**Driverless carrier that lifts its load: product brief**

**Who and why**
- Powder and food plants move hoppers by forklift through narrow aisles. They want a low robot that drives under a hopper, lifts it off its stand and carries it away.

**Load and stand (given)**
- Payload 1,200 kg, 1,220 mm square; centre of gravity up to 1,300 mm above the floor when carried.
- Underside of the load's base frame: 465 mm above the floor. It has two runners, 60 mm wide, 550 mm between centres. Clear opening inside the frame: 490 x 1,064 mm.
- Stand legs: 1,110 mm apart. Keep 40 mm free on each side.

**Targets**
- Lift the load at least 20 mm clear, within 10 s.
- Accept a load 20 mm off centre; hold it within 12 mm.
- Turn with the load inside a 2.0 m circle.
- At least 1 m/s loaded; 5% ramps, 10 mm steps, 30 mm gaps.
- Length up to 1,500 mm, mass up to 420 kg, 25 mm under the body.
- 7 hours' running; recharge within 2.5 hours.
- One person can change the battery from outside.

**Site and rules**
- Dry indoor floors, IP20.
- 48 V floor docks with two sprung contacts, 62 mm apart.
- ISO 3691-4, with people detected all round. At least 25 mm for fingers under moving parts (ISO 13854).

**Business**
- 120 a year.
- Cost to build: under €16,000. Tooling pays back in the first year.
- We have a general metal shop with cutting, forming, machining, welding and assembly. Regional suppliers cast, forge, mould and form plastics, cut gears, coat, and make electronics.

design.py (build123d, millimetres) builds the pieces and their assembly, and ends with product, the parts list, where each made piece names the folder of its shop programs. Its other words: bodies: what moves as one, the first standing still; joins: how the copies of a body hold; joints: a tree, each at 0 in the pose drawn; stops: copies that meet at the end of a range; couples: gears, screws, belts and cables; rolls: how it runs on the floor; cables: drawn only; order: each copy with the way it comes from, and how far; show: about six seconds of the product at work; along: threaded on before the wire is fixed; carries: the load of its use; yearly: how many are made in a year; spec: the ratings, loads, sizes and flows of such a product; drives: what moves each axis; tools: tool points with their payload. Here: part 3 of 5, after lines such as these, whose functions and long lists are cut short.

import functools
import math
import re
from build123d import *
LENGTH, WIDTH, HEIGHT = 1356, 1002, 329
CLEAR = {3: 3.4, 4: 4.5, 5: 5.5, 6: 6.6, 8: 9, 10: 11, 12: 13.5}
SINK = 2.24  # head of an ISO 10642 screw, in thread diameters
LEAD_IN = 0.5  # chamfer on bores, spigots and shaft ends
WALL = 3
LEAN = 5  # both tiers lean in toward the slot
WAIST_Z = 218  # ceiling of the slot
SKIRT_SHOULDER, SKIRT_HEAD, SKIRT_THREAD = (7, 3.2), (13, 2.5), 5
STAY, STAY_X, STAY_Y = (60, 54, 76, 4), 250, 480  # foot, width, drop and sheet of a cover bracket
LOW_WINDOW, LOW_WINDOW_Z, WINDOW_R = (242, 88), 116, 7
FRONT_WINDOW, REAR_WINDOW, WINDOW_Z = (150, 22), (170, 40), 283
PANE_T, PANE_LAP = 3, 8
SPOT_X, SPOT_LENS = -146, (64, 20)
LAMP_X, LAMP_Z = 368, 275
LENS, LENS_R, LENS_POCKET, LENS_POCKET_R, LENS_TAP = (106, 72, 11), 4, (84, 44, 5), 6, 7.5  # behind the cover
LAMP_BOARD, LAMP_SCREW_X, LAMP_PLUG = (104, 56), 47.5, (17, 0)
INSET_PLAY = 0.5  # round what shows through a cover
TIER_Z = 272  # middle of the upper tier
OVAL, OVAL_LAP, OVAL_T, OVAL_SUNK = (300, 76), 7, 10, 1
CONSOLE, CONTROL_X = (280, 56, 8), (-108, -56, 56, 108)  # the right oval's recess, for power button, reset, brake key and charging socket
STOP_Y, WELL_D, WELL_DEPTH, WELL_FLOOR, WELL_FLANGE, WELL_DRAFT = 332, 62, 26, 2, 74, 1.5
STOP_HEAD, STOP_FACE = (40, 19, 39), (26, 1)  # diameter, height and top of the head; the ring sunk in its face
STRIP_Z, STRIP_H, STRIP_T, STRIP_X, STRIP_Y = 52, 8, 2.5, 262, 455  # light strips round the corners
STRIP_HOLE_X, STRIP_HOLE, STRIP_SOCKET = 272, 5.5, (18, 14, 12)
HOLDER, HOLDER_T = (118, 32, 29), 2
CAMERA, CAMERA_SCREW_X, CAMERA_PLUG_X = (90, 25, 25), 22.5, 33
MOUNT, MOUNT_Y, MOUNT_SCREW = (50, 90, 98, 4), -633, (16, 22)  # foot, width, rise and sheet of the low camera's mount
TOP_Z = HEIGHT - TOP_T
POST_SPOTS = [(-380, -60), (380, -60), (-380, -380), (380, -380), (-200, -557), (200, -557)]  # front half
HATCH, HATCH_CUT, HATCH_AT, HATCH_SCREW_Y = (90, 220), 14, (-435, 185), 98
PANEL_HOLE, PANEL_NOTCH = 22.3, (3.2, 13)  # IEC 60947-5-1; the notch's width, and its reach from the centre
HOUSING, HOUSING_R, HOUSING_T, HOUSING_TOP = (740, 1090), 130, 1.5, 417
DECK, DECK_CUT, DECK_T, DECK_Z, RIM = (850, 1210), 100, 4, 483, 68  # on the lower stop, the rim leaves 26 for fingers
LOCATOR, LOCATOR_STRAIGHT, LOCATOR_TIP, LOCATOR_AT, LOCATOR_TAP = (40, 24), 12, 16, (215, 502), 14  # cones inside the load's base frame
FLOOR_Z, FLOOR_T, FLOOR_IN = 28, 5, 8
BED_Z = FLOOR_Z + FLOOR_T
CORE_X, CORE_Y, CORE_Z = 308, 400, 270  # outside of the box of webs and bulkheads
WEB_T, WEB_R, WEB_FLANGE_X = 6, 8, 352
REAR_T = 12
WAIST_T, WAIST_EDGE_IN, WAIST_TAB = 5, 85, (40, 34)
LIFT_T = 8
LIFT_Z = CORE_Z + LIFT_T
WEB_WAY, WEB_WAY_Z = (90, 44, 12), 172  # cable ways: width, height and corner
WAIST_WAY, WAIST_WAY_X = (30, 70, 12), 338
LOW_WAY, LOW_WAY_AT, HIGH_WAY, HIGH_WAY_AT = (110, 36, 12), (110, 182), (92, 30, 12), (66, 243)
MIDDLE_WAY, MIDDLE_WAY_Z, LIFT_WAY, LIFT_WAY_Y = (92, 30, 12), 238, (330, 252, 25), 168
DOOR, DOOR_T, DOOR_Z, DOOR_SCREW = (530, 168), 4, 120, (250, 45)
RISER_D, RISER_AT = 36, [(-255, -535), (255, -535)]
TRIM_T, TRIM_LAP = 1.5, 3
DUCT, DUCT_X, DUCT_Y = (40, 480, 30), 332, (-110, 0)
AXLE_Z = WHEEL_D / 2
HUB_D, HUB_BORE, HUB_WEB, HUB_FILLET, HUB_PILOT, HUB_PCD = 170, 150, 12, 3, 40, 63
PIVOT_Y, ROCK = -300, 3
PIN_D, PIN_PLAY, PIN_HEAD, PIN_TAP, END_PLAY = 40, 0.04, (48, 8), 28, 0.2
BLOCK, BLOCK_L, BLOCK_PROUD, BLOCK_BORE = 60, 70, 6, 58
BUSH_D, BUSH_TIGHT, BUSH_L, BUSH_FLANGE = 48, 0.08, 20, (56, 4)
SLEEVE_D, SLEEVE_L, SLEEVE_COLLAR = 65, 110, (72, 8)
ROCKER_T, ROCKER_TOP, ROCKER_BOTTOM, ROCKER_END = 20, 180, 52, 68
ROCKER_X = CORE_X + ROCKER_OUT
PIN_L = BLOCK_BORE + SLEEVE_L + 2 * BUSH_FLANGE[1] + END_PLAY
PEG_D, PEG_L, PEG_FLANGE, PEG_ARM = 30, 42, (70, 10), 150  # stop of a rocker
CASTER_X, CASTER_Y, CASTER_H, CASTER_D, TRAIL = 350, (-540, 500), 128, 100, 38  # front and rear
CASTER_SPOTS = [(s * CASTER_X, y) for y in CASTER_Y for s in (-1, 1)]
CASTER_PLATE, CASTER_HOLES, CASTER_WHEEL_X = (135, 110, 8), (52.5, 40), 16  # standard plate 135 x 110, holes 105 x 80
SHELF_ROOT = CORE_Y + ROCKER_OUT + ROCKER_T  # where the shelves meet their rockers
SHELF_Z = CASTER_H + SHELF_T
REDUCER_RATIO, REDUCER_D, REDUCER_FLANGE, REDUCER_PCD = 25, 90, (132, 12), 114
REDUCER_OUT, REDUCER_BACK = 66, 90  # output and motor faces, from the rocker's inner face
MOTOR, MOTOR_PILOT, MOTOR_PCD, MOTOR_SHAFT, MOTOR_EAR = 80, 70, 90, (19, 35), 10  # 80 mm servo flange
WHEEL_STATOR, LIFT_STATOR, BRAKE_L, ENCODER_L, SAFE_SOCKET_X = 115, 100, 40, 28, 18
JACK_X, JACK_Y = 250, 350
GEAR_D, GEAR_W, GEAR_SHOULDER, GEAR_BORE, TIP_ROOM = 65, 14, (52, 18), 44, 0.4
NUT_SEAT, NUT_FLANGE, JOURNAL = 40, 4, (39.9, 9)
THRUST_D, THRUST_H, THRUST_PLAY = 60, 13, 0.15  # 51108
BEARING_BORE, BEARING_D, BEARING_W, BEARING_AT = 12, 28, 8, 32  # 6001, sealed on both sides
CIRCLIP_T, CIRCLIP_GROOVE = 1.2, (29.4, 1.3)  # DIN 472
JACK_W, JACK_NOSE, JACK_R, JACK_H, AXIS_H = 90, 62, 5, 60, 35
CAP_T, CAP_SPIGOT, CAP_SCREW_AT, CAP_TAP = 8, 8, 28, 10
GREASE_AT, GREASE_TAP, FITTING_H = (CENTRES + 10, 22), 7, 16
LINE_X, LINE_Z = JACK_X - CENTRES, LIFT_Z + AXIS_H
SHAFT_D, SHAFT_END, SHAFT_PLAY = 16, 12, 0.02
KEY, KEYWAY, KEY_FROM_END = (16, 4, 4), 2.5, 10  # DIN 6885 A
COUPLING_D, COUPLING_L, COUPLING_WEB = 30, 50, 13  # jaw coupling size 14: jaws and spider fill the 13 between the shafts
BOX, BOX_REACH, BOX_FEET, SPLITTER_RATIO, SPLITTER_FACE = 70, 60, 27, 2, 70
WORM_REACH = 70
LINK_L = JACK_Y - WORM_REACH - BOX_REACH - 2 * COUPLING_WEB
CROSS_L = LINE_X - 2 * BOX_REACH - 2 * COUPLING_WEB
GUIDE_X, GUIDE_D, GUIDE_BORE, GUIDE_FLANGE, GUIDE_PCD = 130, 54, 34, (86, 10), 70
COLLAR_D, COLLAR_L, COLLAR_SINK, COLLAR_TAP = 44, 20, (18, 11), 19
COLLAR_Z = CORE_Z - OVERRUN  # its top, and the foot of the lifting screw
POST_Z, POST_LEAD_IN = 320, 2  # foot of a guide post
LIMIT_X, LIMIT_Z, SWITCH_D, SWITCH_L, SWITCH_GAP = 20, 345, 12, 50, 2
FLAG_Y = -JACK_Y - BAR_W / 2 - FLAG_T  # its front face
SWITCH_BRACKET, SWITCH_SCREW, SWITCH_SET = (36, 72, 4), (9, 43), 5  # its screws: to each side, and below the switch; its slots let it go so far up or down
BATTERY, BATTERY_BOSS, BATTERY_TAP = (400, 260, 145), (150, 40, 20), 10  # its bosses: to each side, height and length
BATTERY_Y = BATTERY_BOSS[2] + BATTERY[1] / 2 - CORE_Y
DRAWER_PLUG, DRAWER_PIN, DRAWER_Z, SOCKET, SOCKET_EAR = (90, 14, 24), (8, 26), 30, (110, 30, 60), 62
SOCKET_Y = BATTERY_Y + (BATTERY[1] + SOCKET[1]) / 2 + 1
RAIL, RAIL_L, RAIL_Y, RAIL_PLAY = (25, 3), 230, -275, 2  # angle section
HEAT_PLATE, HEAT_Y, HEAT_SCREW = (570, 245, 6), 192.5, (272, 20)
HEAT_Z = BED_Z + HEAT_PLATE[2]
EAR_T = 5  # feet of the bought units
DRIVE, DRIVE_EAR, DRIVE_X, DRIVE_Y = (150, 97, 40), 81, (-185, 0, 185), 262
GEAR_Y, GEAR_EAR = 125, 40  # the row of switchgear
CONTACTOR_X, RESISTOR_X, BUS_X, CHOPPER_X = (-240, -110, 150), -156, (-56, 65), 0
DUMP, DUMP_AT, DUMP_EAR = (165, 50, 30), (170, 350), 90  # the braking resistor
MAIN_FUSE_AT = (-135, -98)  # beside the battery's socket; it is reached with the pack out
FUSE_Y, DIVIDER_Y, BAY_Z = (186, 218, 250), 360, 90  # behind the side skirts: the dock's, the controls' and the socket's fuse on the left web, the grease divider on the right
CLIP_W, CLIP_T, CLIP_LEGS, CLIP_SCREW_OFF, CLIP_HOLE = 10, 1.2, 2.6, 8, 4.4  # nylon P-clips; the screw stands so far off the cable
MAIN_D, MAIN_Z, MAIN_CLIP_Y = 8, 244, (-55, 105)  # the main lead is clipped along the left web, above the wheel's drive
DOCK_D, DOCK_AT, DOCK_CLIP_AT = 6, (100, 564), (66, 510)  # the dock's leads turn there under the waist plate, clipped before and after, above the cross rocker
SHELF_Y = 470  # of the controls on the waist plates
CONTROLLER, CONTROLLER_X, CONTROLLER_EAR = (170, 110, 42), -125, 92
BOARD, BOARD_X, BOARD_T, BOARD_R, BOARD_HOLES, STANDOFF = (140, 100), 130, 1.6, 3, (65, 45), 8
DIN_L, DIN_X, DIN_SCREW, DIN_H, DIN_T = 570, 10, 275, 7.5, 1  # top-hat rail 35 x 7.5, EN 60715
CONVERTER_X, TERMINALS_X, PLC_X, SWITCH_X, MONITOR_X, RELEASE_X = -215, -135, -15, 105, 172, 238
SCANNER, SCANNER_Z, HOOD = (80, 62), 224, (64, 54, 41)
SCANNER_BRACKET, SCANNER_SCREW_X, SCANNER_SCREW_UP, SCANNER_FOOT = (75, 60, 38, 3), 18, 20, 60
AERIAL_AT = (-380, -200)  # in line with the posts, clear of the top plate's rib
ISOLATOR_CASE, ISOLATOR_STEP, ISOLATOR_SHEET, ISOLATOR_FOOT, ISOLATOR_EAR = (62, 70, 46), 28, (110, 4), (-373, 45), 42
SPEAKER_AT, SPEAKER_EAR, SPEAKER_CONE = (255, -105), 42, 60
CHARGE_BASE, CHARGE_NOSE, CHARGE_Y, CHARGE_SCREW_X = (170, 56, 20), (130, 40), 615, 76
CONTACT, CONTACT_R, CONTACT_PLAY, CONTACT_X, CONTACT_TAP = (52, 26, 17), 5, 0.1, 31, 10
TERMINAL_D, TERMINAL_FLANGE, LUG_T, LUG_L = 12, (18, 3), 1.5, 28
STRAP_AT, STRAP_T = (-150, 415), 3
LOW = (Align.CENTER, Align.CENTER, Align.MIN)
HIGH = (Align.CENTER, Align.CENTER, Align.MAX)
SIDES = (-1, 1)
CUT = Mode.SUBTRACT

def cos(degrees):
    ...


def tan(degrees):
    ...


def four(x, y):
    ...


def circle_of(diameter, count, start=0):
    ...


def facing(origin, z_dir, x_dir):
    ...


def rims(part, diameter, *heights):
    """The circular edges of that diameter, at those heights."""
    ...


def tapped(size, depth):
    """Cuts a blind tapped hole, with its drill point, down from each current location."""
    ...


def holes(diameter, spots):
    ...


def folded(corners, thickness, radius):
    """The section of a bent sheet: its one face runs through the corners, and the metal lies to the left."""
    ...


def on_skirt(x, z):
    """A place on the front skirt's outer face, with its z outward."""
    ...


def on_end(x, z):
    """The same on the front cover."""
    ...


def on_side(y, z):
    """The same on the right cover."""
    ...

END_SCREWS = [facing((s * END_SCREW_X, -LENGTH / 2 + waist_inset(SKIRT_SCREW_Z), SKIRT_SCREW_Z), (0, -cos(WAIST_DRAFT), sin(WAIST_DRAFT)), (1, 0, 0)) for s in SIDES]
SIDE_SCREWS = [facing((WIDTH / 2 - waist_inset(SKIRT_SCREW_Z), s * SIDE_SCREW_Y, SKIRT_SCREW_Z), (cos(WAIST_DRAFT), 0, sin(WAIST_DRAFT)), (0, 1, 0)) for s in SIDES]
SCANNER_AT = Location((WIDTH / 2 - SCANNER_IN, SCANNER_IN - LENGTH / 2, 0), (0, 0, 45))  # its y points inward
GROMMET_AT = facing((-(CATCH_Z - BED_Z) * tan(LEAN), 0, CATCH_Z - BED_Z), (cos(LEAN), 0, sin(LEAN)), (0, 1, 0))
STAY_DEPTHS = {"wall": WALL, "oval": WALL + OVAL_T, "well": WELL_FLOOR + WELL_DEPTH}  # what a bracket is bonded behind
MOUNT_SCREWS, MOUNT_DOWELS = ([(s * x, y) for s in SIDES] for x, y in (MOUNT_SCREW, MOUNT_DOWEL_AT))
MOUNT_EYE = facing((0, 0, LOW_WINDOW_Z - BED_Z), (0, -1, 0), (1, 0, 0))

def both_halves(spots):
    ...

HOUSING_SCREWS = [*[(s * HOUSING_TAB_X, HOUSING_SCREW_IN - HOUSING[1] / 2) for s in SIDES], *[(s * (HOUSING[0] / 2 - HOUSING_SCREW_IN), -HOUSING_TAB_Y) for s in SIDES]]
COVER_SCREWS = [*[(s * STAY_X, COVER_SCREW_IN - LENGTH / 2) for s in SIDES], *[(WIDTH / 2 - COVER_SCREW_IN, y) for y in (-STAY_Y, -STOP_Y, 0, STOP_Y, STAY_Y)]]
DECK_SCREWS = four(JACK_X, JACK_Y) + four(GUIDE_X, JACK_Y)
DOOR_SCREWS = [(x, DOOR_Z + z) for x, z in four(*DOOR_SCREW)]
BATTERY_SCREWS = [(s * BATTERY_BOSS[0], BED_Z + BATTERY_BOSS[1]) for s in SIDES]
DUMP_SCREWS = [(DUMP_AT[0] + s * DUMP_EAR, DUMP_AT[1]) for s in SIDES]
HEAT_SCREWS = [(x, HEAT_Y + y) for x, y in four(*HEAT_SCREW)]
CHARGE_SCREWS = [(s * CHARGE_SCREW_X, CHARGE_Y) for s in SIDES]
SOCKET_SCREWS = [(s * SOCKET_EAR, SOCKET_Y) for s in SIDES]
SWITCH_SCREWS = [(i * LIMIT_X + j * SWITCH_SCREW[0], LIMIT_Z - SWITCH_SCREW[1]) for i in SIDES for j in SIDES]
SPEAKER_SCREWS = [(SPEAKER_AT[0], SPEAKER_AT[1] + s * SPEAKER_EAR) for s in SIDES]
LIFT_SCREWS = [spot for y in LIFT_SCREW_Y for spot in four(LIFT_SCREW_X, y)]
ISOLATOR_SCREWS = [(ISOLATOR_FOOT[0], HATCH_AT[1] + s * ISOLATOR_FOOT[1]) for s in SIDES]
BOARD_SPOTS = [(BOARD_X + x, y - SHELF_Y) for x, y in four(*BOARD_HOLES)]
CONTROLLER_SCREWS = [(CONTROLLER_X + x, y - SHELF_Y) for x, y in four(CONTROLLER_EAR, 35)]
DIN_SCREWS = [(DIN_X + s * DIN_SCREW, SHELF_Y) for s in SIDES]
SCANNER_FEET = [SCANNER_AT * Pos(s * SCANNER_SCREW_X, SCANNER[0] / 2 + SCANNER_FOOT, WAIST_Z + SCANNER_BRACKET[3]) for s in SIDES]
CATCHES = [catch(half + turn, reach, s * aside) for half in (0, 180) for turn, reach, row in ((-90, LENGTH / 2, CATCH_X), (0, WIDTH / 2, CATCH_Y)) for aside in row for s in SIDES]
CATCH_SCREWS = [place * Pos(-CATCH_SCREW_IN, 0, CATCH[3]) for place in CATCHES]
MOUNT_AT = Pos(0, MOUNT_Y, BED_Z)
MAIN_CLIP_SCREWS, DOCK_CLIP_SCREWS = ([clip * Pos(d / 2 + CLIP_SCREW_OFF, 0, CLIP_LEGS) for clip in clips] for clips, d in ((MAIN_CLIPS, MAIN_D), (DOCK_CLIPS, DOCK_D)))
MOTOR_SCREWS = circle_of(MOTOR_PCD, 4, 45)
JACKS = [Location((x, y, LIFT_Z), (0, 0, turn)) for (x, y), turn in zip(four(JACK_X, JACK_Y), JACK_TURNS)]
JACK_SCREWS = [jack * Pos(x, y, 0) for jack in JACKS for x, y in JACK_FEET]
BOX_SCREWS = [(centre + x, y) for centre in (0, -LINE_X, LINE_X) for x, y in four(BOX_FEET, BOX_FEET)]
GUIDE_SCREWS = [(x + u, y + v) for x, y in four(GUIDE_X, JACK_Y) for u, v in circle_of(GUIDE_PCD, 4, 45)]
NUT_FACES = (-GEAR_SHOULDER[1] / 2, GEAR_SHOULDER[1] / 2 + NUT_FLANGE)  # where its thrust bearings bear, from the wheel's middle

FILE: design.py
def make_limit_switch():
    """Its sensing face is z = 0."""
    with BuildPart() as switch:
        Cylinder(SWITCH_D / 2, SWITCH_L - 8, align=HIGH)
        Cylinder(4, SWITCH_L, align=HIGH)
    return switch.part


THRUST_TRACK = (NUT_SEAT + THRUST_D) / 4


def ball_race(bore, outside, groove):
    with BuildPart() as washer:
        Cylinder(outside / 2, 4.5, align=LOW)
        Hole(bore / 2)
        fillet(washer.edges().filter_by(GeomType.CIRCLE).group_by(Axis.Z)[0], 0.6)
        with Locations((0, 0, THRUST_H / 2)):
            Torus(THRUST_TRACK, groove, mode=CUT)
    return washer.part


def make_thrust_washer():
    return ball_race(NUT_SEAT + 2, THRUST_D, 3.62)


def make_thrust_race():
    """The shaft washer with its caged balls; z = 0 is the back of the housing washer."""
    with BuildPart() as race:
        with Locations((0, 0, THRUST_H / 2)):
            Cylinder(THRUST_TRACK + 4.1, 2.5)
            Hole(THRUST_TRACK - 4.1)
            with PolarLocations(THRUST_TRACK, 19):
                Sphere(3.57)
        add(Location((0, 0, THRUST_H), (180, 0, 0)) * ball_race(NUT_SEAT, THRUST_D - 0.2, 3.3))
    return race.part


def ring(outside, bore, height):
    with BuildPart() as part:
        Cylinder(outside / 2, height, align=LOW)
        Hole(bore / 2)
    return part.part


def make_bearing_inner():
    return ring(17.1, BEARING_BORE, BEARING_W)


def make_bearing_outer():
    with BuildPart() as outer:
        add(ring(BEARING_D, 17.2, BEARING_W))
        with BuildSketch(Plane.XY, Plane.XY.offset(BEARING_W - 0.3)):
            Circle(12)
        extrude(amount=0.3, mode=CUT)
    return outer.part


def make_circlip():
    with BuildPart() as clip:
        with BuildSketch():
            Circle(CIRCLIP_GROOVE[0] / 2)
            with Locations((0, -0.6)):
                Circle(12.4, mode=CUT)
            with Locations(*[(s * 4.7, -10.9) for s in SIDES]):
                Circle(2.4)
                Circle(1, mode=CUT)
            Rectangle(4.2, BEARING_D, align=(Align.CENTER, Align.MAX), mode=CUT)
        extrude(amount=CIRCLIP_T)
    return clip.part


def make_grease_nipple():
    with BuildPart() as nipple:
        with BuildSketch():
            RegularPolygon(3.5, 6, major_radius=False, rotation=30)
        extrude(amount=3)
        Cylinder(2.4, 8, align=LOW)
        with Locations((0, 0, 8)):
            Sphere(3.25)
        Cylinder(6 / 2, 5, align=HIGH)
    return nipple.part


def make_hose_fitting():
    with BuildPart() as fitting:
        with BuildSketch():
            RegularPolygon(5, 6, major_radius=False)
        extrude(amount=4)
        Cylinder(4.9, FITTING_H, align=LOW)
        Cylinder(6 / 2, 5, align=HIGH)
        Hole(1)
    return fitting.part


def make_dowel(diameter, length):
    with BuildPart() as dowel:
        Cylinder(diameter / 2, length, align=LOW)
        chamfer(dowel.edges().filter_by(GeomType.CIRCLE), 0.6)
    return dowel.part


# ---------------------------------------------------------------- electrics
# The terminals of each unit, in its own coordinates
BATTERY_PORTS = {name: (x, 0, SOCKET[2] + 10) for name, x in (("plus", -39), ("can", -13), ("minus", 13), ("switch", 39))}
DRIVE_PORTS = {name: (x, y, DRIVE[2] + 10) for name, x, y in (("plus", -60, -32), ("minus", -38, -32), ("motor", -8, -32), ("brake", 24, -32), ("encoder", 54, -32),
                                                                ("bus in", -55, 32), ("bus out", 55, 32), ("safety", 0, 32), ("release", 27, 32))}
CONTACTOR_PORTS = {"in": (0, -14, 70), "out": (0, 14, 70), "coil": (18, 0, 64), "in tap": (-17, -8, 64), "out tap": (-17, 8, 64)}
FUSE_PORTS = {"in": (0, -22, 42), "out": (0, 22, 42)}
SMALL_PORTS = {"in": (0, -24, 34), "out": (0, 24, 34)}
BUS_PORTS = {k: (x, y, 46) for k, (x, y) in enumerate([*[(x, y) for y in (-22, 0, 22) for x in (-10, 10)], (0, -11), (0, 11)])}
CHARGE_FUSE_PORTS = {**FUSE_PORTS, "in tap": (0, 0, 42)}
CHOPPER_PORTS = {name: (x, y, 42) for name, x, y in (("plus", -8, -20), ("minus", 8, -20), ("out", -8, 20), ("back", 8, 20))}
DUMP_PORTS = {"in": (-65, -12, DUMP[2] + 6), "out": (-65, 12, DUMP[2] + 6)}
DIVIDER, DIVIDER_PORTS = (40, 66, 30), {k: (x, y, 42) for k, (x, y) in enumerate(four(12, 24))}
ISOLATOR_PORTS = {"in": (42, -14, 9), "out": (42, 14, 9), "out tap": (42, 27, 9)}
SPEAKER_PORTS = {"in": (0, 0, 44)}
CONTROLLER_PORTS = {name: (x, y, CONTROLLER[2] + 6) for name, x, y in (("low camera", -70, -38), ("front camera", 0, -38), ("speaker", 70, -38), ("aerial 1", -70, 0), ("io", 70, 0),
                                                                      ("aerial 2", -70, 38), ("supply", -25, 38), ("network", 20, 38), ("rear camera", 70, 38))}
MODULE_H = 50
CONVERTER_PORTS = {name: (x, y, MODULE_H + 4) for name, x, y in (("plus", -20, -34), ("minus", 20, -34), ("out", 0, 34))}
TERMINAL_PORTS = {name: (x, y, MODULE_H + 4) for name, x, y in (("in", -20, 34), ("plc", 0, 34), ("switch", 20, 34), ("controller", -20, -34), ("io", 20, -34), ("release", 0, 0))}
PLC_PORTS = {name: (-60 + 24 * (k % 6), 34 * (k // 6 - 1), MODULE_H + 4) for k, name in enumerate((
    "K1", "K2", "K3", "drive 1", "drive 2", "drive 3", "stop 3", "upper", "lower", "stop 2", "reset", "scanner 1", "supply", "scanner 2", "stop 4", "network", "stop 1", "monitor"))}
PLC_PORTS |= {"key": (48, 17, MODULE_H + 4), "pilot": (48, -17, MODULE_H + 4)}
MONITOR_PORTS = {name: (x, y, MODULE_H + 4) for name, x, y in (("plc", -11, 34), ("left", -11, -34), ("right", 11, -34))}
RELEASE_PORTS = {name: (x, y, MODULE_H + 4) for name, x, y in (("supply", -20, 34), ("key", 20, 34), ("left", -20, -34), ("right", 20, -34))}
SWITCH_PORTS = {name: (x, y, MODULE_H + 4) for name, x, y in (("supply", -22, 34), ("scanner 2", 22, 34), ("plc", -22, 0), ("controller", -22, -34), ("scanner 1", 22, -34))}
SCANNER_PORTS = {"safety": (-14, SCANNER[0] / 2 + 10, 50), "network": (14, SCANNER[0] / 2 + 10, 50)}
BOARD_PLUGS = {"supply": (-42, 40), "can in": (-14, 40), "can out": (14, 40), "strip 3": (42, 40), "strip 4": (60, 14),
               "lamp 1": (-46, -40), "spot": (-23, -40), "strip 1": (0, -40), "strip 2": (23, -40), "lamp 2": (46, -40)}


def unit(size, ports, ears=(), screw=4, plug=12):
    """A case on z = 0, with a socket for each of its ports and a foot for each screw."""
    with BuildSketch() as plan:
        RectangleRounded(size[0], size[1], 3)
    extrude(plan.sketch, amount=size[2])
    for port in ports.values():
        with Locations(port):
            Cylinder(plug / 2, 14, align=HIGH)
    for x, y in ears:
        with Locations((x, y)):
            Box(*((16, 24) if abs(x) > abs(y) else (min(24, size[0]), 16)), EAR_T, align=LOW)
            Hole(CLEAR[screw] / 2)


ROW_EARS = [(0, s * GEAR_EAR) for s in SIDES]
DRIVE_EARS = [(s * DRIVE_EAR, 0) for s in SIDES]
ROW_X = (*CONTACTOR_X, RESISTOR_X, *BUS_X, CHOPPER_X)
GEAR_SCREWS = [(x, GEAR_Y + y) for x in ROW_X for _, y in ROW_EARS] + [(x + u, DRIVE_Y) for x in DRIVE_X for u, _ in DRIVE_EARS]


def make_heat_plate():
    with BuildPart() as plate:
        with BuildSketch():
            RectangleRounded(HEAT_PLATE[0], HEAT_PLATE[1], 10)
            holes(CLEAR[4], [(x, y - HEAT_Y) for x, y in HEAT_SCREWS])
            holes(4, [(x, y - HEAT_Y) for x, y in GEAR_SCREWS])
        extrude(amount=HEAT_PLATE[2])
    return plate.part


def drawer_pins(y, mode):
    """Both poles and the plugs for CAN and the power button, from that y toward the rear."""
    with Locations(*[Location((x, y, DRAWER_Z), (-90, 0, 0)) for x, _, _ in BATTERY_PORTS.values()]):
        Cylinder(DRAWER_PIN[0] / 2, DRAWER_PIN[1], align=LOW, mode=mode)


BATTERY_BOSSES = [Location((s * BATTERY_BOSS[0], -BATTERY[1] / 2 - BATTERY_BOSS[2], BATTERY_BOSS[1]), (90, 0, 0)) for s in SIDES]


def make_battery():
    """Lies wholly within the welded box. It slides out to the front, once the skirt and the door are off; its plug parts by itself."""
    with BuildPart() as pack:
        Box(*BATTERY, align=LOW)
        fillet(pack.edges().filter_by(Axis.Z), 8)
        with Locations(*BATTERY_BOSSES):
            Cylinder(9, BATTERY_BOSS[2], align=HIGH)
            Cylinder(6 / 2, BATTERY_TAP, align=HIGH, mode=CUT)
        with Locations((0, -BATTERY[1] / 2, BATTERY[2] / 2)):  # handle
            Box(130, BATTERY_BOSS[2] - 1, 12, align=(Align.CENTER, Align.MAX, Align.CENTER))
            Box(106, BATTERY_BOSS[2] - 6, 12, align=(Align.CENTER, Align.MAX, Align.CENTER), mode=CUT)
        with Locations((0, BATTERY[1] / 2, DRAWER_Z)):
            Box(*DRAWER_PLUG, align=(Align.CENTER, Align.MIN, Align.CENTER))
        drawer_pins(BATTERY[1] / 2, Mode.ADD)
    return pack.part


def make_battery_socket():
    """Its contacts float, to find the pins within the rails' play."""
    with BuildPart() as case:
        unit(SOCKET, BATTERY_PORTS, [(s * SOCKET_EAR, 0) for s in SIDES], screw=5, plug=18)
        with Locations((0, -SOCKET[1] / 2, DRAWER_Z)):
            Box(DRAWER_PLUG[0] + 2 * RAIL_PLAY, DRAWER_PLUG[1], DRAWER_PLUG[2] + 2, align=(Align.CENTER, Align.MIN, Align.CENTER), mode=CUT)
        drawer_pins(-SOCKET[1] / 2, CUT)
    return case.part


def make_servo_drive():
    with BuildPart() as drive:
        unit(DRIVE, DRIVE_PORTS, DRIVE_EARS, plug=16)
        with Locations((0, 0, DRIVE[2])):
            with GridLocations(0, 8, 1, 5):
                Box(DRIVE[0] - 10, 4, 12, mode=CUT)
    return drive.part


def make_contactor():
    with BuildPart() as contactor:
        unit((30, 66, 12), CONTACTOR_PORTS, ROW_EARS, plug=9)
        Cylinder(26, 58, align=LOW)
    return contactor.part


def make_fuse():
    with BuildPart() as fuse:
        unit((32, 66, 32), FUSE_PORTS, ROW_EARS, plug=10)
    return fuse.part


def make_control_fuse():
    with BuildPart() as fuse:
        unit((24, 66, 28), SMALL_PORTS, ROW_EARS, plug=7)
    return fuse.part


def make_charge_fuse():
    with BuildPart() as fuse:
        unit((32, 66, 32), CHARGE_FUSE_PORTS, ROW_EARS, plug=8)
    return fuse.part


def make_socket_fuse():
    return make_fuse()


def make_brake_chopper():
    with BuildPart() as chopper:
        unit((40, 66, 34), CHOPPER_PORTS, ROW_EARS, plug=8)
    return chopper.part


def make_brake_resistor():
    with BuildPart() as resistor:
        unit(DUMP, DUMP_PORTS, [(s * DUMP_EAR, 0) for s in SIDES], plug=8)
    return resistor.part


def make_grease_divider():
    """What is pumped into its one nipple goes to the four jacks in equal shares."""
    with BuildPart() as block:
        unit(DIVIDER, DIVIDER_PORTS, ROW_EARS, plug=9)
        with Locations((0, 0, DIVIDER[2])):
            Hole(6 / 2, GREASE_TAP)
    return block.part


def make_resistor():
    with BuildPart() as resistor:
        unit((28, 66, 26), SMALL_PORTS, ROW_EARS, plug=6)
    return resistor.part


def make_bus_block():
    with BuildPart() as block:
        unit((42, 66, 38), BUS_PORTS, ROW_EARS, plug=10)
    return block.part


def make_speaker():
    with BuildPart() as speaker:
        unit((70, 70, 36), SPEAKER_PORTS, [(0, s * SPEAKER_EAR) for s in SIDES])
        Cone(SPEAKER_CONE / 2, 10, 12, align=LOW, mode=CUT)
    return speaker.part


def make_controller():
    with BuildPart() as box:
        unit(CONTROLLER, CONTROLLER_PORTS, four(CONTROLLER_EAR, 35))
        with Locations(*[(0, s * 19, CONTROLLER[2]) for s in SIDES]):
            with GridLocations(0, 7, 1, 3):
                Box(CONTROLLER[0] - 10, 3.5, 12, mode=CUT)
    return box.part


def spindle(play, mode):
    """The isolator's stem, with the collar that keeps it in its case."""
    Cylinder(5 + play, 8, align=HIGH, mode=mode)
    with Locations((0, 0, -8)):
        Cylinder(8 + play, 4 + 2 * play, mode=mode)


def make_isolator():
    with BuildPart() as switch:
        unit(ISOLATOR_CASE, {}, [(0, s * ISOLATOR_EAR) for s in SIDES])
        with Locations(*[Location(port, (0, 90, 0)) for port in ISOLATOR_PORTS.values()]):
            Cylinder(5, 14, align=HIGH)
        with Locations((0, 0, ISOLATOR_CASE[2])):
            spindle(0.1, CUT)
    return switch.part


def make_isolator_knob():
    with BuildPart() as knob:
        Cylinder(26, 8, align=LOW)
        Box(14, 52, 26, align=LOW)
        fillet(knob.edges().group_by(Axis.Z)[-1], 3)
        spindle(0, Mode.ADD)
    return knob.part


def make_isolator_bracket():
    """Steps up over the side cover's flange; x = 0 is at its foot screws."""
    width, t = ISOLATOR_SHEET
    reach = HATCH_AT[0] - ISOLATOR_FOOT[0]
    with BuildPart() as bracket:
        extrude(Plane.XZ * folded([(reach - 34, ISOLATOR_STEP - t), (-21, ISOLATOR_STEP - t), (-21, 0), (10, 0)], t, t), amount=width / 2, both=True)
        with Locations(*[(0, s * ISOLATOR_FOOT[1]) for s in SIDES]):
            Hole(CLEAR[5] / 2)
        with Locations(*[(reach, s * ISOLATOR_EAR) for s in SIDES]):
            Hole(4 / 2)
    return bracket.part


def make_din_rail():
    lip = DIN_H - DIN_T
    with BuildPart() as rail:
        extrude(Plane.YZ * folded([(-17.5, lip), (-13.5, lip), (-13.5, 0), (13.5, 0), (13.5, lip), (17.5, lip)], DIN_T, 0.8), amount=DIN_L / 2, both=True)
        with Locations(*[(s * DIN_SCREW, 0) for s in SIDES]):
            Hole(CLEAR[5] / 2)
    return rail.part


def rail_module(width, ports):
    """Stands on the top-hat rail, at z = 0, and hooks under its flanges."""
    with BuildPart() as module:
        unit((width, 90, MODULE_H), ports, plug=10)
        with BuildSketch(Plane.YZ):
            for s in SIDES:
                Polygon((s * 17.5, 0), (s * 19, 0), (s * 19, -4), (s * 17.8, -4), (s * 17, -1), (s * 17.5, -1), align=None)
        extrude(amount=width / 2 - 5, both=True)
    return module.part


def make_converter():
    return rail_module(72, CONVERTER_PORTS)


def make_terminals():
    return rail_module(72, TERMINAL_PORTS)


def make_safety_plc():
    return rail_module(144, PLC_PORTS)


def make_network_switch():
    return rail_module(72, SWITCH_PORTS)


def make_speed_monitor():
    return rail_module(45, MONITOR_PORTS)


def make_release_battery():
    return rail_module(72, RELEASE_PORTS)


def make_io_board():
    with BuildPart() as board:
        with BuildSketch():
            RectangleRounded(*BOARD, BOARD_R)
            holes(3.2, four(*BOARD_HOLES))
        extrude(amount=BOARD_T)
    return board.part


def make_lamp_board():
    with BuildPart() as board:
        with BuildSketch():
            RectangleRounded(*LAMP_BOARD, BOARD_R)
            holes(3.2, [(s * LAMP_SCREW_X, 0) for s in SIDES])
        extrude(amount=BOARD_T)
    return board.part


def make_standoff():
    with BuildPart() as standoff:
        with BuildSketch():
            RegularPolygon(5.5 / 2, 6, major_radius=False)
        extrude(amount=STANDOFF)
        Cylinder(3 / 2, 6, align=HIGH)
        with Locations((0, 0, STANDOFF)):
            Cylinder(3 / 2, 6, align=HIGH, mode=CUT)
    return standoff.part

def bar_case():
    """Camera or lamp case, with its back at z = 0."""
    with BuildSketch() as plan:
        SlotOverall(CAMERA[0], CAMERA[1])
    extrude(plan.sketch, amount=CAMERA[2])
    with Locations(*[(s * CAMERA_SCREW_X, 0) for s in SIDES]):
        Cylinder(3 / 2, 6, align=LOW, mode=CUT)
    with Locations((CAMERA_PLUG_X, 0)):
        Cylinder(5, HOLDER_T + 2, align=HIGH)


def make_camera():
    with BuildPart() as camera:
        bar_case()
        with Locations(*[(x, 0, CAMERA[2]) for x in (-32, -12, 18, 33)]):
            Cylinder(5, 2, mode=CUT)
    return camera.part


def make_spot_lamp():
    with BuildPart() as lamp:
        bar_case()
        with BuildSketch(Plane.XY.offset(CAMERA[2])):
            SlotOverall(*SPOT_LENS)
        extrude(amount=HOLDER[2] - HOLDER_T - CAMERA[2] - INSET_PLAY)
    return lamp.part


SCANNER_HOLES = [Location((s * SCANNER_SCREW_X, SCANNER[0] / 2, SCANNER_SCREW_UP), (-90, 0, 0)) for s in SIDES]


def make_scanner():
    """It hangs hood down; z = 0 is the underside of its case."""
    with BuildPart() as case:
        with BuildSketch() as plan:
            Rectangle(SCANNER[0], SCANNER[0])
            fillet(plan.vertices().group_by(Axis.Y)[0], 24)
            fillet(plan.vertices().group_by(Axis.Y)[-1], 6)
        extrude(amount=SCANNER[1])
        with Locations(*[Location(port, (-90, 0, 0)) for port in SCANNER_PORTS.values()]):
            Cylinder(7, 12, align=HIGH)
        with Locations(*SCANNER_HOLES):
            Cylinder(5 / 2, 9, align=HIGH, mode=CUT)
    return case.part


def make_scanner_hood():
    with BuildPart() as hood:
        Cone(HOOD[1] / 2, HOOD[0] / 2, HOOD[2], align=HIGH)
        fillet(hood.edges().group_by(Axis.Z)[0], 2)
    return hood.part


def make_scanner_bracket():
    foot, width, rise, t = SCANNER_BRACKET
    with BuildPart() as bracket:
        extrude(Plane.YZ * folded([(0, rise), (0, 0), (foot, 0)], t, t), amount=width / 2, both=True)
        with Locations(*[(s * SCANNER_SCREW_X, SCANNER_FOOT) for s in SIDES]):
            Hole(CLEAR[5] / 2)
        with Locations(*[Location((s * SCANNER_SCREW_X, 0, SCANNER_Z - WAIST_Z + SCANNER_SCREW_UP), (90, 0, 0)) for s in SIDES]):
            Hole(CLEAR[5] / 2)
    return bracket.part


def make_aerial():
    with BuildPart() as aerial:
        Cylinder(10, 16, align=LOW)
        Cylinder(6, 84, align=LOW)
        fillet(aerial.edges().group_by(Axis.Z)[-1], 4)
        Cylinder(8 / 2, WAIST_T, align=HIGH)
    return aerial.part


def make_stop_button():
    """The collar bears on the panel at z = 0."""
    with BuildPart() as body:
        Cylinder(29.5 / 2, 11, align=LOW)
        fillet(body.edges().group_by(Axis.Z)[-1], 1.2)
        Cylinder(22 / 2, 13, align=HIGH)
        Box(PANEL_NOTCH[0] - 0.3, PANEL_NOTCH[1] - 0.4, 5, align=(Align.CENTER, Align.MIN, Align.MAX))
    return body.part


def make_stop_head():
    """Its rim stands 13 out of the well, and 8 when it is latched, for the fingers that twist it free."""
    diameter, height, top = STOP_HEAD
    with BuildPart() as head:
        with Locations((0, 0, top)):
            Cylinder(diameter / 2, height, align=HIGH)
            fillet(head.edges().filter_by(GeomType.CIRCLE), 1.5)
            Cylinder(9, top - 11, align=HIGH)
            Cylinder(STOP_FACE[0] / 2, STOP_FACE[1], align=HIGH, mode=CUT)
    return head.part


STOP_DEEP = 47


def make_stop_contacts():
    with BuildPart() as contacts:
        with Locations((0, 0, -13)):
            Box(29.5, 29.5, 6, align=HIGH)
            Box(20, 38, STOP_DEEP - 13, align=HIGH)
    return contacts.part


def make_panel_nut():
    with BuildPart() as nut:
        Cylinder(29 / 2, 6, align=HIGH)
        with PolarLocations(29 / 2, 12):
            Hole(1.45)
        Hole(22 / 2)
    return nut.part


BUTTON_DEEP, KEY_DEEP, INLET_DEEP = 30, 45, 28
KEY_POLES, INLET_POLES = [(-4, 0), (4, 0)], [(-4, -3), (4, -3), (0, 5)]  # brakes and PLC; plus, minus and pilot


def push_button():
    with BuildPart() as button:
        Cylinder(25 / 2, 2.2, align=LOW)
        chamfer(button.edges().group_by(Axis.Z)[-1], 1)
        Cylinder(17 / 2, 2.5, align=LOW)
        Cylinder(22 / 2, 16, align=HIGH)
        Cylinder(9, BUTTON_DEEP, align=HIGH)
    return button.part


def make_reset_button():
    return push_button()


def make_power_button():
    return push_button()


def make_release_switch():
    with BuildPart() as switch:
        Cylinder(30 / 2, 9, align=LOW)
        chamfer(switch.edges().group_by(Axis.Z)[-1], 1)
        Cylinder(22 / 2, 16, align=HIGH)
        Cylinder(9, KEY_DEEP, align=HIGH)
        with Locations((0, 0, 9)):
            Box(2, 8, 20, align=HIGH, mode=CUT)
    return switch.part


def make_charge_socket():
    """With its cap on."""
    with BuildPart() as inlet:
        Cylinder(28 / 2, 9, align=LOW)
        fillet(inlet.edges().group_by(Axis.Z)[-1], 2)
        Cylinder(22 / 2, 16, align=HIGH)
        Cylinder(9, INLET_DEEP, align=HIGH)
    return inlet.part


CONTACT_POCKET = (CONTACT[0] + 2 * CONTACT_PLAY, CONTACT[1] + 2 * CONTACT_PLAY, CONTACT_R + CONTACT_PLAY)


def make_charge_block():
    """Insulator on the floor plate. Its nose and the two contacts lie flush with the underside, for the sprung brushes of a dock in the floor."""
    with BuildPart() as block:
        Box(*CHARGE_BASE, align=LOW)
        with BuildSketch():
            RectangleRounded(*CHARGE_NOSE, CONTACT_R)
        extrude(amount=-FLOOR_T)
        with BuildSketch(Plane.XY.offset(-FLOOR_T)):
            with Locations(*[(s * CONTACT_X, 0) for s in SIDES]):
                RectangleRounded(*CONTACT_POCKET)
        extrude(amount=CONTACT[2], mode=CUT)
        with Locations(*[(s * CONTACT_X, 0) for s in SIDES]):
            Hole(TERMINAL_D / 2 + CONTACT_PLAY)
        with Locations(*[(s * CHARGE_SCREW_X, 0) for s in SIDES]):
            Hole(CLEAR[5] / 2)
    return block.part


def make_charge_contact():
    with BuildPart() as contact:
        with BuildSketch():
            RectangleRounded(CONTACT[0], CONTACT[1], CONTACT_R)
        extrude(amount=CONTACT[2])
        chamfer(contact.edges().group_by(Axis.Z)[-1], 1)
        with Locations(Rot(180, 0, 0)):
            tapped(6, CONTACT_TAP)
    return contact.part


TERMINAL_L = CHARGE_BASE[2] + FLOOR_T - CONTACT[2]


def make_charge_terminal():
    """A sleeve through the block, so that the screw clamps copper on copper."""
    with BuildPart() as sleeve:
        Cylinder(TERMINAL_D / 2, TERMINAL_L, align=HIGH)
        Cylinder(TERMINAL_FLANGE[0] / 2, TERMINAL_FLANGE[1], align=LOW)
        chamfer(rims(sleeve, TERMINAL_D, -TERMINAL_L), LEAD_IN)
        Hole(CLEAR[6] / 2)
    return sleeve.part


def make_cable_lug():
    with BuildPart() as lug:
        with BuildSketch():
            with Locations((0, 4)):
                SlotOverall(20, 12, rotation=90)
            holes(6.4, [(0, 0)])
        extrude(amount=LUG_T)
        with Locations(Location((0, LUG_L, 3), (-90, 0, 0))):
            Cylinder(4, LUG_L - 10, align=HIGH)
    return lug.part


def make_earth_strap():
    """Conductive rubber that trails on the floor."""
    with BuildPart() as strap:
        extrude(Plane.YZ * folded([(-10, 0), (24, 0), (60, -BED_Z)], STRAP_T, 4), amount=12, both=True)
        Hole(CLEAR[5] / 2)
    return strap.part


def edge_trim(way, sheet):
    """A soft channel on the edge of a cable way; the sheet lies from z = 0 up."""
    width, height, radius = way
    with BuildPart() as trim:
        for z, thickness, out, mode in ((-TRIM_T, TRIM_T, TRIM_LAP, Mode.ADD), (0, sheet, 0, Mode.ADD), (sheet, TRIM_T, TRIM_LAP, Mode.ADD), (-TRIM_T, sheet + 2 * TRIM_T, -TRIM_T, CUT)):
            with BuildSketch(Plane.XY.offset(z)):
                Circle(radius + out) if width == 2 * radius else RectangleRounded(width + 2 * out, height + 2 * out, radius + out)
            extrude(amount=thickness, mode=mode)
    return trim.part


def make_riser_trim():
    return edge_trim((RISER_D, RISER_D, RISER_D / 2), WAIST_T)


def make_waist_trim():
    return edge_trim(WAIST_WAY, WAIST_T)


def make_web_trim():
    return edge_trim(WEB_WAY, WEB_T)


def make_middle_trim():
    return edge_trim(MIDDLE_WAY, WEB_T)


def make_low_trim():
    return edge_trim(LOW_WAY, REAR_T)


def make_high_trim():
    return edge_trim(HIGH_WAY, REAR_T)


def make_lift_trim():
    return edge_trim(LIFT_WAY, LIFT_T)


def p_clip(diameter):
    """Drawn closed on z = 0; the cable runs along y."""
    outer, screw = diameter / 2 + CLIP_T, diameter / 2 + CLIP_SCREW_OFF
    with BuildPart() as clip:
        with BuildSketch(Plane.XZ):
            Rectangle(screw + CLIP_W / 2, CLIP_LEGS, align=(Align.MIN, Align.MIN))
            with Locations((0, outer)):
                Circle(outer)
                Circle(diameter / 2, mode=CUT)
        extrude(amount=CLIP_W / 2, both=True)
        fillet(clip.edges().filter_by(Axis.Z).group_by(Axis.X)[-1], 0.4 * CLIP_W)
        with Locations((screw, 0)):
            Hole(CLIP_HOLE / 2)
    return clip.part


def make_main_clip():
    return p_clip(MAIN_D)


def make_dock_clip():
    return p_clip(DOCK_D)


def make_cable_duct():
    width, length, height = DUCT
    with BuildPart() as duct:
        Box(*DUCT, align=LOW)
        with Locations((0, 0, height / 2)):
            Box(width - 2 * TRIM_T, length, height - 2 * TRIM_T, mode=CUT)
            with GridLocations(0, 24, 1, length // 24):
                Box(width, 4, height - 10, mode=CUT)
    return duct.part


# ---------------------------------------------------------------- fasteners

CAP_HEAD = {3: (5.5, 2.5), 4: (7, 3), 5: (8.5, 4), 6: (10, 5), 8: (13, 6), 10: (16, 8), 12: (18, 10)}  # diameter, key
SMALL_KEY = {3: 2, 4: 2.5, 5: 3, 10: 6}


def shank(size, length):
    Cylinder(size / 2, length, align=HIGH)
    with Locations((0, 0, -length)):
        Cylinder(size / 2, 0.1 * size, align=LOW, mode=CUT)
        Cone(0.4 * size, size / 2, 0.1 * size, align=LOW)


def hex_socket(top, key, depth):
    with BuildSketch(Plane.XY.offset(top)) as hexagon:
        RegularPolygon(key / 2, 6, major_radius=False)
    extrude(hexagon.sketch, amount=-depth, mode=CUT)


def make_cap_screw(size, length):
    with BuildPart() as screw:
        Cylinder(CAP_HEAD[size][0] / 2, size, align=LOW)
        chamfer(screw.edges().group_by(Axis.Z)[-1], 0.09 * size)
        shank(size, length)
        hex_socket(size, CAP_HEAD[size][1], 0.55 * size)
    return screw.part


def make_button_screw(size, length):
    rim, top = (1.75 if size > 6 else 1.9) * size / 2, 0.55 * size
    with BuildPart() as screw:
        with BuildSketch(Plane.XZ):
            with BuildLine():
                Polyline((0.42 * size, top), (0, top), (0, 0), (rim, 0), (rim, 0.15 * top))
                RadiusArc((rim, 0.15 * top), (0.42 * size, top), -size)
            make_face()
        revolve(axis=Axis.Z)
        shank(size, length)
        hex_socket(top, SMALL_KEY[size], 0.6 * top)
    return screw.part


def make_sunk_screw(size, length):
    with BuildPart() as screw:
        Cone(size / 2, SINK * size / 2, (SINK - 1) * size / 2, align=HIGH)
        shank(size, length)
        hex_socket(0, SMALL_KEY[size], 0.44 * size)
    return screw.part


def make_skirt_screw():
    """Its shoulder is drawn against the waist plate's tab, so the head holds the plastic without squeezing it; z = 0 is the skirt's outer face."""
    under = SKIRT_SHOULDER[1] - WALL
    with BuildPart() as screw:
        with Locations((0, 0, under)):
            Cylinder(SKIRT_HEAD[0] / 2, SKIRT_HEAD[1], align=LOW)
            chamfer(screw.edges().group_by(Axis.Z)[-1], LEAD_IN)
            Cylinder(SKIRT_SHOULDER[0] / 2, SKIRT_SHOULDER[1], align=HIGH)
        shank(5, WALL + SKIRT_THREAD)
        hex_socket(under + SKIRT_HEAD[1], SMALL_KEY[5], SKIRT_HEAD[1])
    return screw.part


def make_switch_nut():
    with BuildPart() as nut:
        with BuildSketch():
            RegularPolygon(18 / 2, 6, major_radius=False)
            Circle(12 / 2, mode=CUT)
        extrude(amount=6)
    return nut.part


# Screws of the running gear and the lift are class 10.9. All that go into metal, save at the charging contacts, the skirts and the clips, are set with threadlocker, which is not drawn
CAP, BUTTON, SUNK = "ISO4762", "ISO7380", "ISO10642"
SCREWS = {
    "Pivot screw": (CAP, 12, 35), "Caster screw": (CAP, 10, 20), "Reducer screw": (CAP, 8, 30), "Wheel screw": (CAP, 8, 25), "Motor screw": (CAP, 6, 20),
    "Lift plate screw": (CAP, 6, 16), "Jack screw": (CAP, 6, 20), "Cap screw": (CAP, 5, 16), "Gearbox screw": (CAP, 6, 20), "Guide screw": (CAP, 6, 20),
    "Collar screw": (CAP, 10, 25), "Deck screw": (BUTTON, 10, 25), "Switch screw": (CAP, 5, 10), "Scanner screw": (CAP, 5, 10), "Top screw": (SUNK, 5, 16),
    "Hatch screw": (SUNK, 4, 8), "Housing screw": (BUTTON, 4, 6), "Cover screw": (SUNK, 4, 8), "Battery screw": (CAP, 6, 12),
    "Tray screw": (CAP, 4, 10), "Unit screw": (CAP, 4, 10), "Speaker screw": (CAP, 4, 10), "Controller screw": (CAP, 4, 10), "Isolator screw": (CAP, 4, 10),
    "Foot screw": (CAP, 5, 10), "Rail screw": (BUTTON, 5, 6), "Strap screw": (BUTTON, 5, 8), "Board screw": (BUTTON, 3, 6), "Lamp screw": (BUTTON, 3, 8),
    "Camera screw": (CAP, 3, 6), "Block screw": (CAP, 5, 25), "Contact screw": (CAP, 6, 20), "Socket screw": (CAP, 5, 10), "Door screw": (CAP, 6, 10), "Resistor screw": (CAP, 4, 10),
    "Fuse screw": (CAP, 4, 10), "Divider screw": (CAP, 4, 10), "Bracket screw": (CAP, 5, 8), "Mount screw": (CAP, 5, 8), "Low camera screw": (CAP, 3, 8),
    "Locator screw": (CAP, 8, 16), "Clip screw": (BUTTON, 4, 6),
}


@functools.cache
def screw(standard, size, length):
    return {CAP: make_cap_screw, BUTTON: make_button_screw, SUNK: make_sunk_screw}[standard](size, length)


# ---------------------------------------------------------------- where everything goes

HALVES = [Location(), Rot(0, 0, 180)]  # front and right, then rear and left
OVER = Rot(180, 0, 0)
BOTH_WAYS = [Location(), OVER]


def up(z):
    return Pos(0, 0, z)


def xyz(vector):
    return [round(v, 3) + 0 for v in vector]


def at(spots, z):
    return [Pos(x, y, z) for x, y in spots]


def on(places, *inner):
    """Each of the inner places, within each of the outer ones."""
    return [place * step for place in places for step in inner]


def placed(piece, places):
    return [place * piece for place in places]


PIVOTS = [facing((s * (CORE_X + BLOCK_PROUD), PIVOT_Y, AXLE_Z), (s, 0, 0), (0, s, 0)) for s in SIDES] + [facing((0, CORE_Y + BLOCK_PROUD, AXLE_Z), (0, 1, 0), (1, 0, 0))]
PEGS = [facing((s * CORE_X, PIVOT_Y + PEG_ARM, AXLE_Z), (s, 0, 0), (0, s, 0)) for s in SIDES] + [facing((PEG_ARM, CORE_Y, AXLE_Z), (0, 1, 0), (1, 0, 0))]
AXLES = [facing((s * ROCKER_X, 0, AXLE_Z), (s, 0, 0), (0, s, 0)) for s in SIDES]
CASTERS = at(CASTER_SPOTS, CASTER_H)
KNEES = [Location((s * (ROCKER_X + ROCKER_T / 2), -SHELF_ROOT, SHELF_Z), (0, 0, 180)) for s in SIDES] + [Pos(s * CASTER_X, SHELF_ROOT, SHELF_Z) for s in SIDES]
SPLITTER = facing((0, 0, LINE_Z), (0, -1, 0), (1, 0, 0))
WHEEL_MOTORS, LIFT_MOTOR = on(AXLES, up(-REDUCER_BACK)), SPLITTER * up(-SPLITTER_FACE)
BRAKES = [*on(WHEEL_MOTORS, up(-WHEEL_STATOR)), LIFT_MOTOR * up(-LIFT_STATOR)]
ENCODERS = on(BRAKES, up(-BRAKE_L))


def on_line(side, y, way=1):
    """On the left or right line of shafts, with its keys inboard."""
    return facing((side * LINE_X, y, LINE_Z), (0, way, 0), (side, 0, 0))


def on_cross(x, way=1):
    return facing((x, 0, LINE_Z), (way, 0, 0), (0, 0, -1))


WORMS = [on_line(i, j * JACK_Y, -j) for i, j in four(1, 1)]
LINKS = [on_line(i, j * (BOX_REACH + COUPLING_WEB + LINK_L / 2), j) for i, j in four(1, 1)]
CROSSES = [on_cross(s * LINE_X / 2, s) for s in SIDES]
COUPLINGS = [shaft * up(s * (length + COUPLING_WEB) / 2) for shafts, length in ((LINKS, LINK_L), (CROSSES, CROSS_L)) for shaft in shafts for s in SIDES]
NUTS = on(JACKS, up(AXIS_H))
KEYS = [shaft * up(s * (length / 2 - KEY_FROM_END)) for shafts, length in ((LINKS, LINK_L), (CROSSES, CROSS_L)) for shaft in shafts for s in SIDES]
KEYS += on(WORMS, up(WORM_REACH - KEY_FROM_END)) + on(NUTS, Pos((SHAFT_END - GEAR_BORE) / 2, 0))
THRUSTS = on(NUTS, up(NUT_FACES[0] - THRUST_H), up(NUT_FACES[1] + THRUST_H) * OVER)
FITTINGS = on(JACKS, Pos(*GREASE_AT, JACK_H))
WORM_BEARINGS = on(on(WORMS, *BOTH_WAYS), up(BEARING_AT))
GUIDES = at(four(GUIDE_X, JACK_Y), LIFT_Z)
POSTS = at(four(GUIDE_X, JACK_Y), POST_Z)
SCREW_FEET = on(JACKS, up(COLLAR_Z - LIFT_Z))
BUSHES = on(PIVOTS, up(BUSH_FLANGE[1]) * OVER, up(BUSH_FLANGE[1] + SLEEVE_L))
LIMITS = [facing((s * LIMIT_X, FLAG_Y - SWITCH_GAP, LIMIT_Z), (0, 1, 0), (1, 0, 0)) for s in SIDES]  # upper, lower
LIMIT_BRACKETS = [facing((s * LIMIT_X, -CORE_Y, LIMIT_Z), (0, -1, 0), (1, 0, 0)) for s in SIDES]


def stay(turn, reach, aside, behind):
    return Rot(0, 0, turn) * Pos(reach - STAY_DEPTHS[behind] / cos(LEAN), aside, TOP_Z)


END_STAYS = [*[stay(-90, LENGTH / 2, s * STAY_X, "wall") for s in SIDES], *[stay(90 + 90 * s, WIDTH / 2, s * STAY_Y, "wall") for s in SIDES]]
SIDE_STAYS = [stay(0, WIDTH / 2, y, behind) for y, behind in ((0, "oval"), (-STOP_Y, "well"), (STOP_Y, "well"))]
STAYS = on(HALVES, *END_STAYS, *SIDE_STAYS)
PANES = [on_skirt(0, LOW_WINDOW_Z) * up(-WALL - PANE_T), *on(HALVES, on_end(0, WINDOW_Z) * up(-WALL - PANE_T))]
HOLDERS = [*PANES[1:], on_end(SPOT_X, WINDOW_Z) * up(-WALL)]
EYES = [MOUNT_AT * MOUNT_EYE, *on(HOLDERS, up(HOLDER_T - HOLDER[2]))]  # three cameras and the spot lamp
GROMMETS = on(CATCHES, GROMMET_AT)
LENSES = [on_end(s * LAMP_X, LAMP_Z) * up(-WALL) for s in SIDES]
LAMP_BOARDS = on(LENSES, up(-LENS[2] - BOARD_T))
WELLS = on(HALVES, *[on_side(s * STOP_Y, TIER_Z) for s in SIDES])
STOPS = on(WELLS, up(-WELL_DEPTH))
OVALS = on(HALVES, on_side(0, TIER_Z) * up(-WALL))
CONTROLS = on(OVALS[:1], *[Pos(x, 0, WALL - OVAL_SUNK - CONSOLE[2]) for x in CONTROL_X])  # power, reset, brake key, charging socket
PANEL_NUTS = on(STOPS, up(-WELL_FLOOR - STAY[3])) + on(OVALS[:1], *[Pos(x, 0, -OVAL_T) for x in CONTROL_X])
STRIP_SOCKETS = on(HALVES, *[on_skirt(s * STRIP_HOLE_X, STRIP_Z) * up(-WALL) for s in SIDES])
SCANNERS = on(HALVES, SCANNER_AT * up(SCANNER_Z))
AERIALS = on(HALVES, Pos(*AERIAL_AT, WAIST_Z))

PACK, PACK_SOCKET = Pos(0, BATTERY_Y, BED_Z), Pos(0, SOCKET_Y, BED_Z)
DRIVES = [Pos(x, DRIVE_Y, HEAT_Z) for x in DRIVE_X]  # left wheel, lift, right wheel
CONTACTORS = [Pos(x, GEAR_Y, HEAT_Z) for x in CONTACTOR_X]  # two for the drives, one for charging
BUSES = [Pos(x, GEAR_Y, HEAT_Z) for x in BUS_X]  # plus, minus
RESISTOR, CHOPPER = (Pos(x, GEAR_Y, HEAT_Z) for x in (RESISTOR_X, CHOPPER_X))
BRAKE_RESISTOR = Pos(*DUMP_AT, BED_Z)
FUSES = [Location((*MAIN_FUSE_AT, BED_Z), (0, 0, 90)), *[facing((-CORE_X, y, BAY_Z), (-1, 0, 0), (0, -1, 0)) for y in FUSE_Y]]
GREASER = facing((CORE_X, DIVIDER_Y, BAY_Z), (1, 0, 0), (0, 1, 0))
NIPPLES = [*on(PIVOTS, up(PIN_L + PIN_HEAD[1] - BLOCK_BORE)), GREASER * up(DIVIDER[2])]
SPEAKER = Pos(*SPEAKER_AT, BED_Z)
ISOLATOR = Pos(*HATCH_AT, WAIST_Z + ISOLATOR_STEP)
COMPUTER = Pos(CONTROLLER_X, -SHELF_Y, WAIST_Z)
IO_BOARD = Pos(BOARD_X, -SHELF_Y, WAIST_Z + STANDOFF)
CONVERTER, TERMINALS, PLC, NETWORK, MONITOR, RELEASE = (Pos(x, SHELF_Y, WAIST_Z + DIN_H) for x in (CONVERTER_X, TERMINALS_X, PLC_X, SWITCH_X, MONITOR_X, RELEASE_X))
CONTACTS = [Pos(s * CONTACT_X, CHARGE_Y, FLOOR_Z + CONTACT[2]) * OVER for s in SIDES]
SLEEVES = [Location((s * CONTACT_X, CHARGE_Y, BED_Z + CHARGE_BASE[2]), (0, 0, 180)) for s in SIDES]
LUGS = on(SLEEVES, up(TERMINAL_FLANGE[1]))
DUCTS = [Pos(s * DUCT_X, y, WAIST_Z) for s, y in zip(SIDES, DUCT_Y)]
RISERS = at(both_halves(RISER_AT), WAIST_Z - WAIST_T)
LOW_WAYS, HIGH_WAYS = ([facing((s * x, CORE_Y, z), (0, -1, 0), (1, 0, 0)) for s in SIDES] for x, z in (LOW_WAY_AT, HIGH_WAY_AT))

SCREW_PLACES = {
    "Pivot screw": on(PIVOTS, up(-BLOCK_L) * OVER),
    "Caster screw": on(on(CASTERS, *at(four(*CASTER_HOLES), -CASTER_PLATE[2])), OVER),
    "Reducer screw": on(AXLES, *at(circle_of(REDUCER_PCD, 6), ROCKER_T)),
    "Wheel screw": on(AXLES, *at(circle_of(HUB_PCD, 6), REDUCER_OUT + HUB_WEB)),
    "Motor screw": on(on([*WHEEL_MOTORS, LIFT_MOTOR], *at(MOTOR_SCREWS, -MOTOR_EAR)), OVER),
    "Lift plate screw": at(LIFT_SCREWS, LIFT_Z),
    "Jack screw": on(JACK_SCREWS, up(-LIFT_T) * OVER),
    "Cap screw": on(JACKS, *at(four(CAP_SCREW_AT, CAP_SCREW_AT), JACK_H + CAP_T)),
    "Gearbox screw": on(at(BOX_SCREWS, CORE_Z), OVER),
    "Guide screw": at(GUIDE_SCREWS, LIFT_Z + GUIDE_FLANGE[1]),
    "Collar screw": on(SCREW_FEET, up(COLLAR_SINK[1] - COLLAR_L) * OVER),
    "Deck screw": at(DECK_SCREWS, DECK_Z),
    "Switch screw": [Location((x, -CORE_Y - SWITCH_BRACKET[2], z), (90, 0, 0)) for x, z in SWITCH_SCREWS],
    "Scanner screw": on(on(SCANNERS, *SCANNER_HOLES), up(SCANNER_BRACKET[3])),
    "Top screw": at(both_halves(POST_SPOTS), HEIGHT),
    "Hatch screw": [Pos(HATCH_AT[0], HATCH_AT[1] + s * HATCH_SCREW_Y, HEIGHT) for s in SIDES],
    "Housing screw": at(both_halves(HOUSING_SCREWS), HEIGHT + HOUSING_T),
    "Skirt screw": on(HALVES, *END_SCREWS, *SIDE_SCREWS),
    "Cover screw": at(both_halves(COVER_SCREWS), HEIGHT),
    **{name: [Location((x, -CORE_Y - DOOR_T, z), (90, 0, 0)) for x, z in spots] for name, spots in (("Door screw", DOOR_SCREWS), ("Battery screw", BATTERY_SCREWS))},
    "Resistor screw": at(DUMP_SCREWS, BED_Z + EAR_T),
    "Fuse screw": on(FUSES, *at(ROW_EARS, EAR_T)),
    "Divider screw": on([GREASER], *at(ROW_EARS, EAR_T)),
    "Socket screw": at(SOCKET_SCREWS, BED_Z + EAR_T),
    "Tray screw": at(HEAT_SCREWS, HEAT_Z),
    "Unit screw": at(GEAR_SCREWS, HEAT_Z + EAR_T),
    "Speaker screw": at(SPEAKER_SCREWS, BED_Z + EAR_T),
    "Controller screw": at(CONTROLLER_SCREWS, WAIST_Z + EAR_T),
    "Isolator screw": on([ISOLATOR], *[Pos(0, s * ISOLATOR_EAR, EAR_T) for s in SIDES]),
    "Foot screw": on(HALVES, *SCANNER_FEET) + at(ISOLATOR_SCREWS, WAIST_Z + ISOLATOR_SHEET[1]),
    "Rail screw": at(DIN_SCREWS, WAIST_Z + DIN_T),
    "Strap screw": at([STRAP_AT], BED_Z + STRAP_T),
    "Board screw": at(BOARD_SPOTS, WAIST_Z + STANDOFF + BOARD_T),
    "Lamp screw": on(LAMP_BOARDS, *[Pos(s * LAMP_SCREW_X, 0) * OVER for s in SIDES]),
    "Camera screw": on(HOLDERS, *[Pos(s * CAMERA_SCREW_X, 0, -HOLDER[2]) * OVER for s in SIDES]),
    "Block screw": at(CHARGE_SCREWS, BED_Z + CHARGE_BASE[2]),
    "Contact screw": on(LUGS, up(LUG_T)),
    "Bracket screw": CATCH_SCREWS,
    "Mount screw": on([MOUNT_AT], *at(MOUNT_SCREWS, MOUNT[3])),
    "Low camera screw": on(EYES[:1], *[Pos(s * CAMERA_SCREW_X, 0, -MOUNT[3]) * OVER for s in SIDES]),
    "Locator screw": on(at(four(*LOCATOR_AT), DECK_Z - DECK_T), OVER),
    "Clip screw": MAIN_CLIP_SCREWS + DOCK_CLIP_SCREWS,
}


def screws(name):
    return placed(screw(*SCREWS[name]), SCREW_PLACES[name])


# ---------------------------------------------------------------- cables

# Screwed clips hold the 48 V leads that pass a rocker or a wheel's drive, and no fixed cable comes within 15 of what swings.
# Elsewhere outside the ducts each cable is tied to an adhesive mount every 150; the ties are not drawn
# Each lead of a cover begins with an untied loop, so that the cover can be held 120 off while it is plugged in.
BEND = 3.4  # radius, in cable diameters


def plug(place, point, way=(0, 0, 1), body="frame"):
    """Where a cable ends, and the way that it leaves."""
    return body, (place * Pos(point)).position, Plane(place).from_local_coords(way) - place.position


def corners(start, end, way):
    """A way is a row of straight runs: "z120" runs to that height, and a bare letter to the far end's own coordinate."""
    points = [start]
    for run in way.split():
        point = list(points[-1])
        for letter, value in re.findall(r"([xyz])(-?[\d.]*)", run):
            axis = "xyz".index(letter)
            point[axis] = float(value) if value else tuple(end)[axis]
        points.append(Vector(point))
    return points


def cable(d, colour, start, end, way):
    """Straight runs with round bends. A cable that starts on a rocker swings with it up to its first bend."""
    points = corners(start[1], end[1], way)
    ways = [(b - a).normalized() for a, b in zip(points, points[1:])]
    through = [[start[0], xyz(points[0]), xyz(ways[0])]]
    for k, corner in enumerate(points[1:-1]):
        back = BEND * d * tan(ways[k].get_angle(ways[k + 1]) / 2)
        body = "frame" if k else start[0]
        through += [[body, xyz(corner - ways[k] * back), xyz(ways[k])], [body, xyz(corner + ways[k + 1] * back), xyz(ways[k + 1])]]
    return {"d": d, "finish": f"{colour} rubber", "through": [*through, [end[0], xyz(points[-1]), xyz(ways[-1])]]}


def plugs(place, ports, way=(0, 0, 1)):
    return {name: plug(place, point, way) for name, point in ports.items()}


def back_of(place, deep, x=0, y=0):
    return plug(place, (x, y, -deep), (0, 0, -1))

pack, isolator = plugs(PACK_SOCKET, BATTERY_PORTS), plugs(ISOLATOR, ISOLATOR_PORTS, (1, 0, 0))
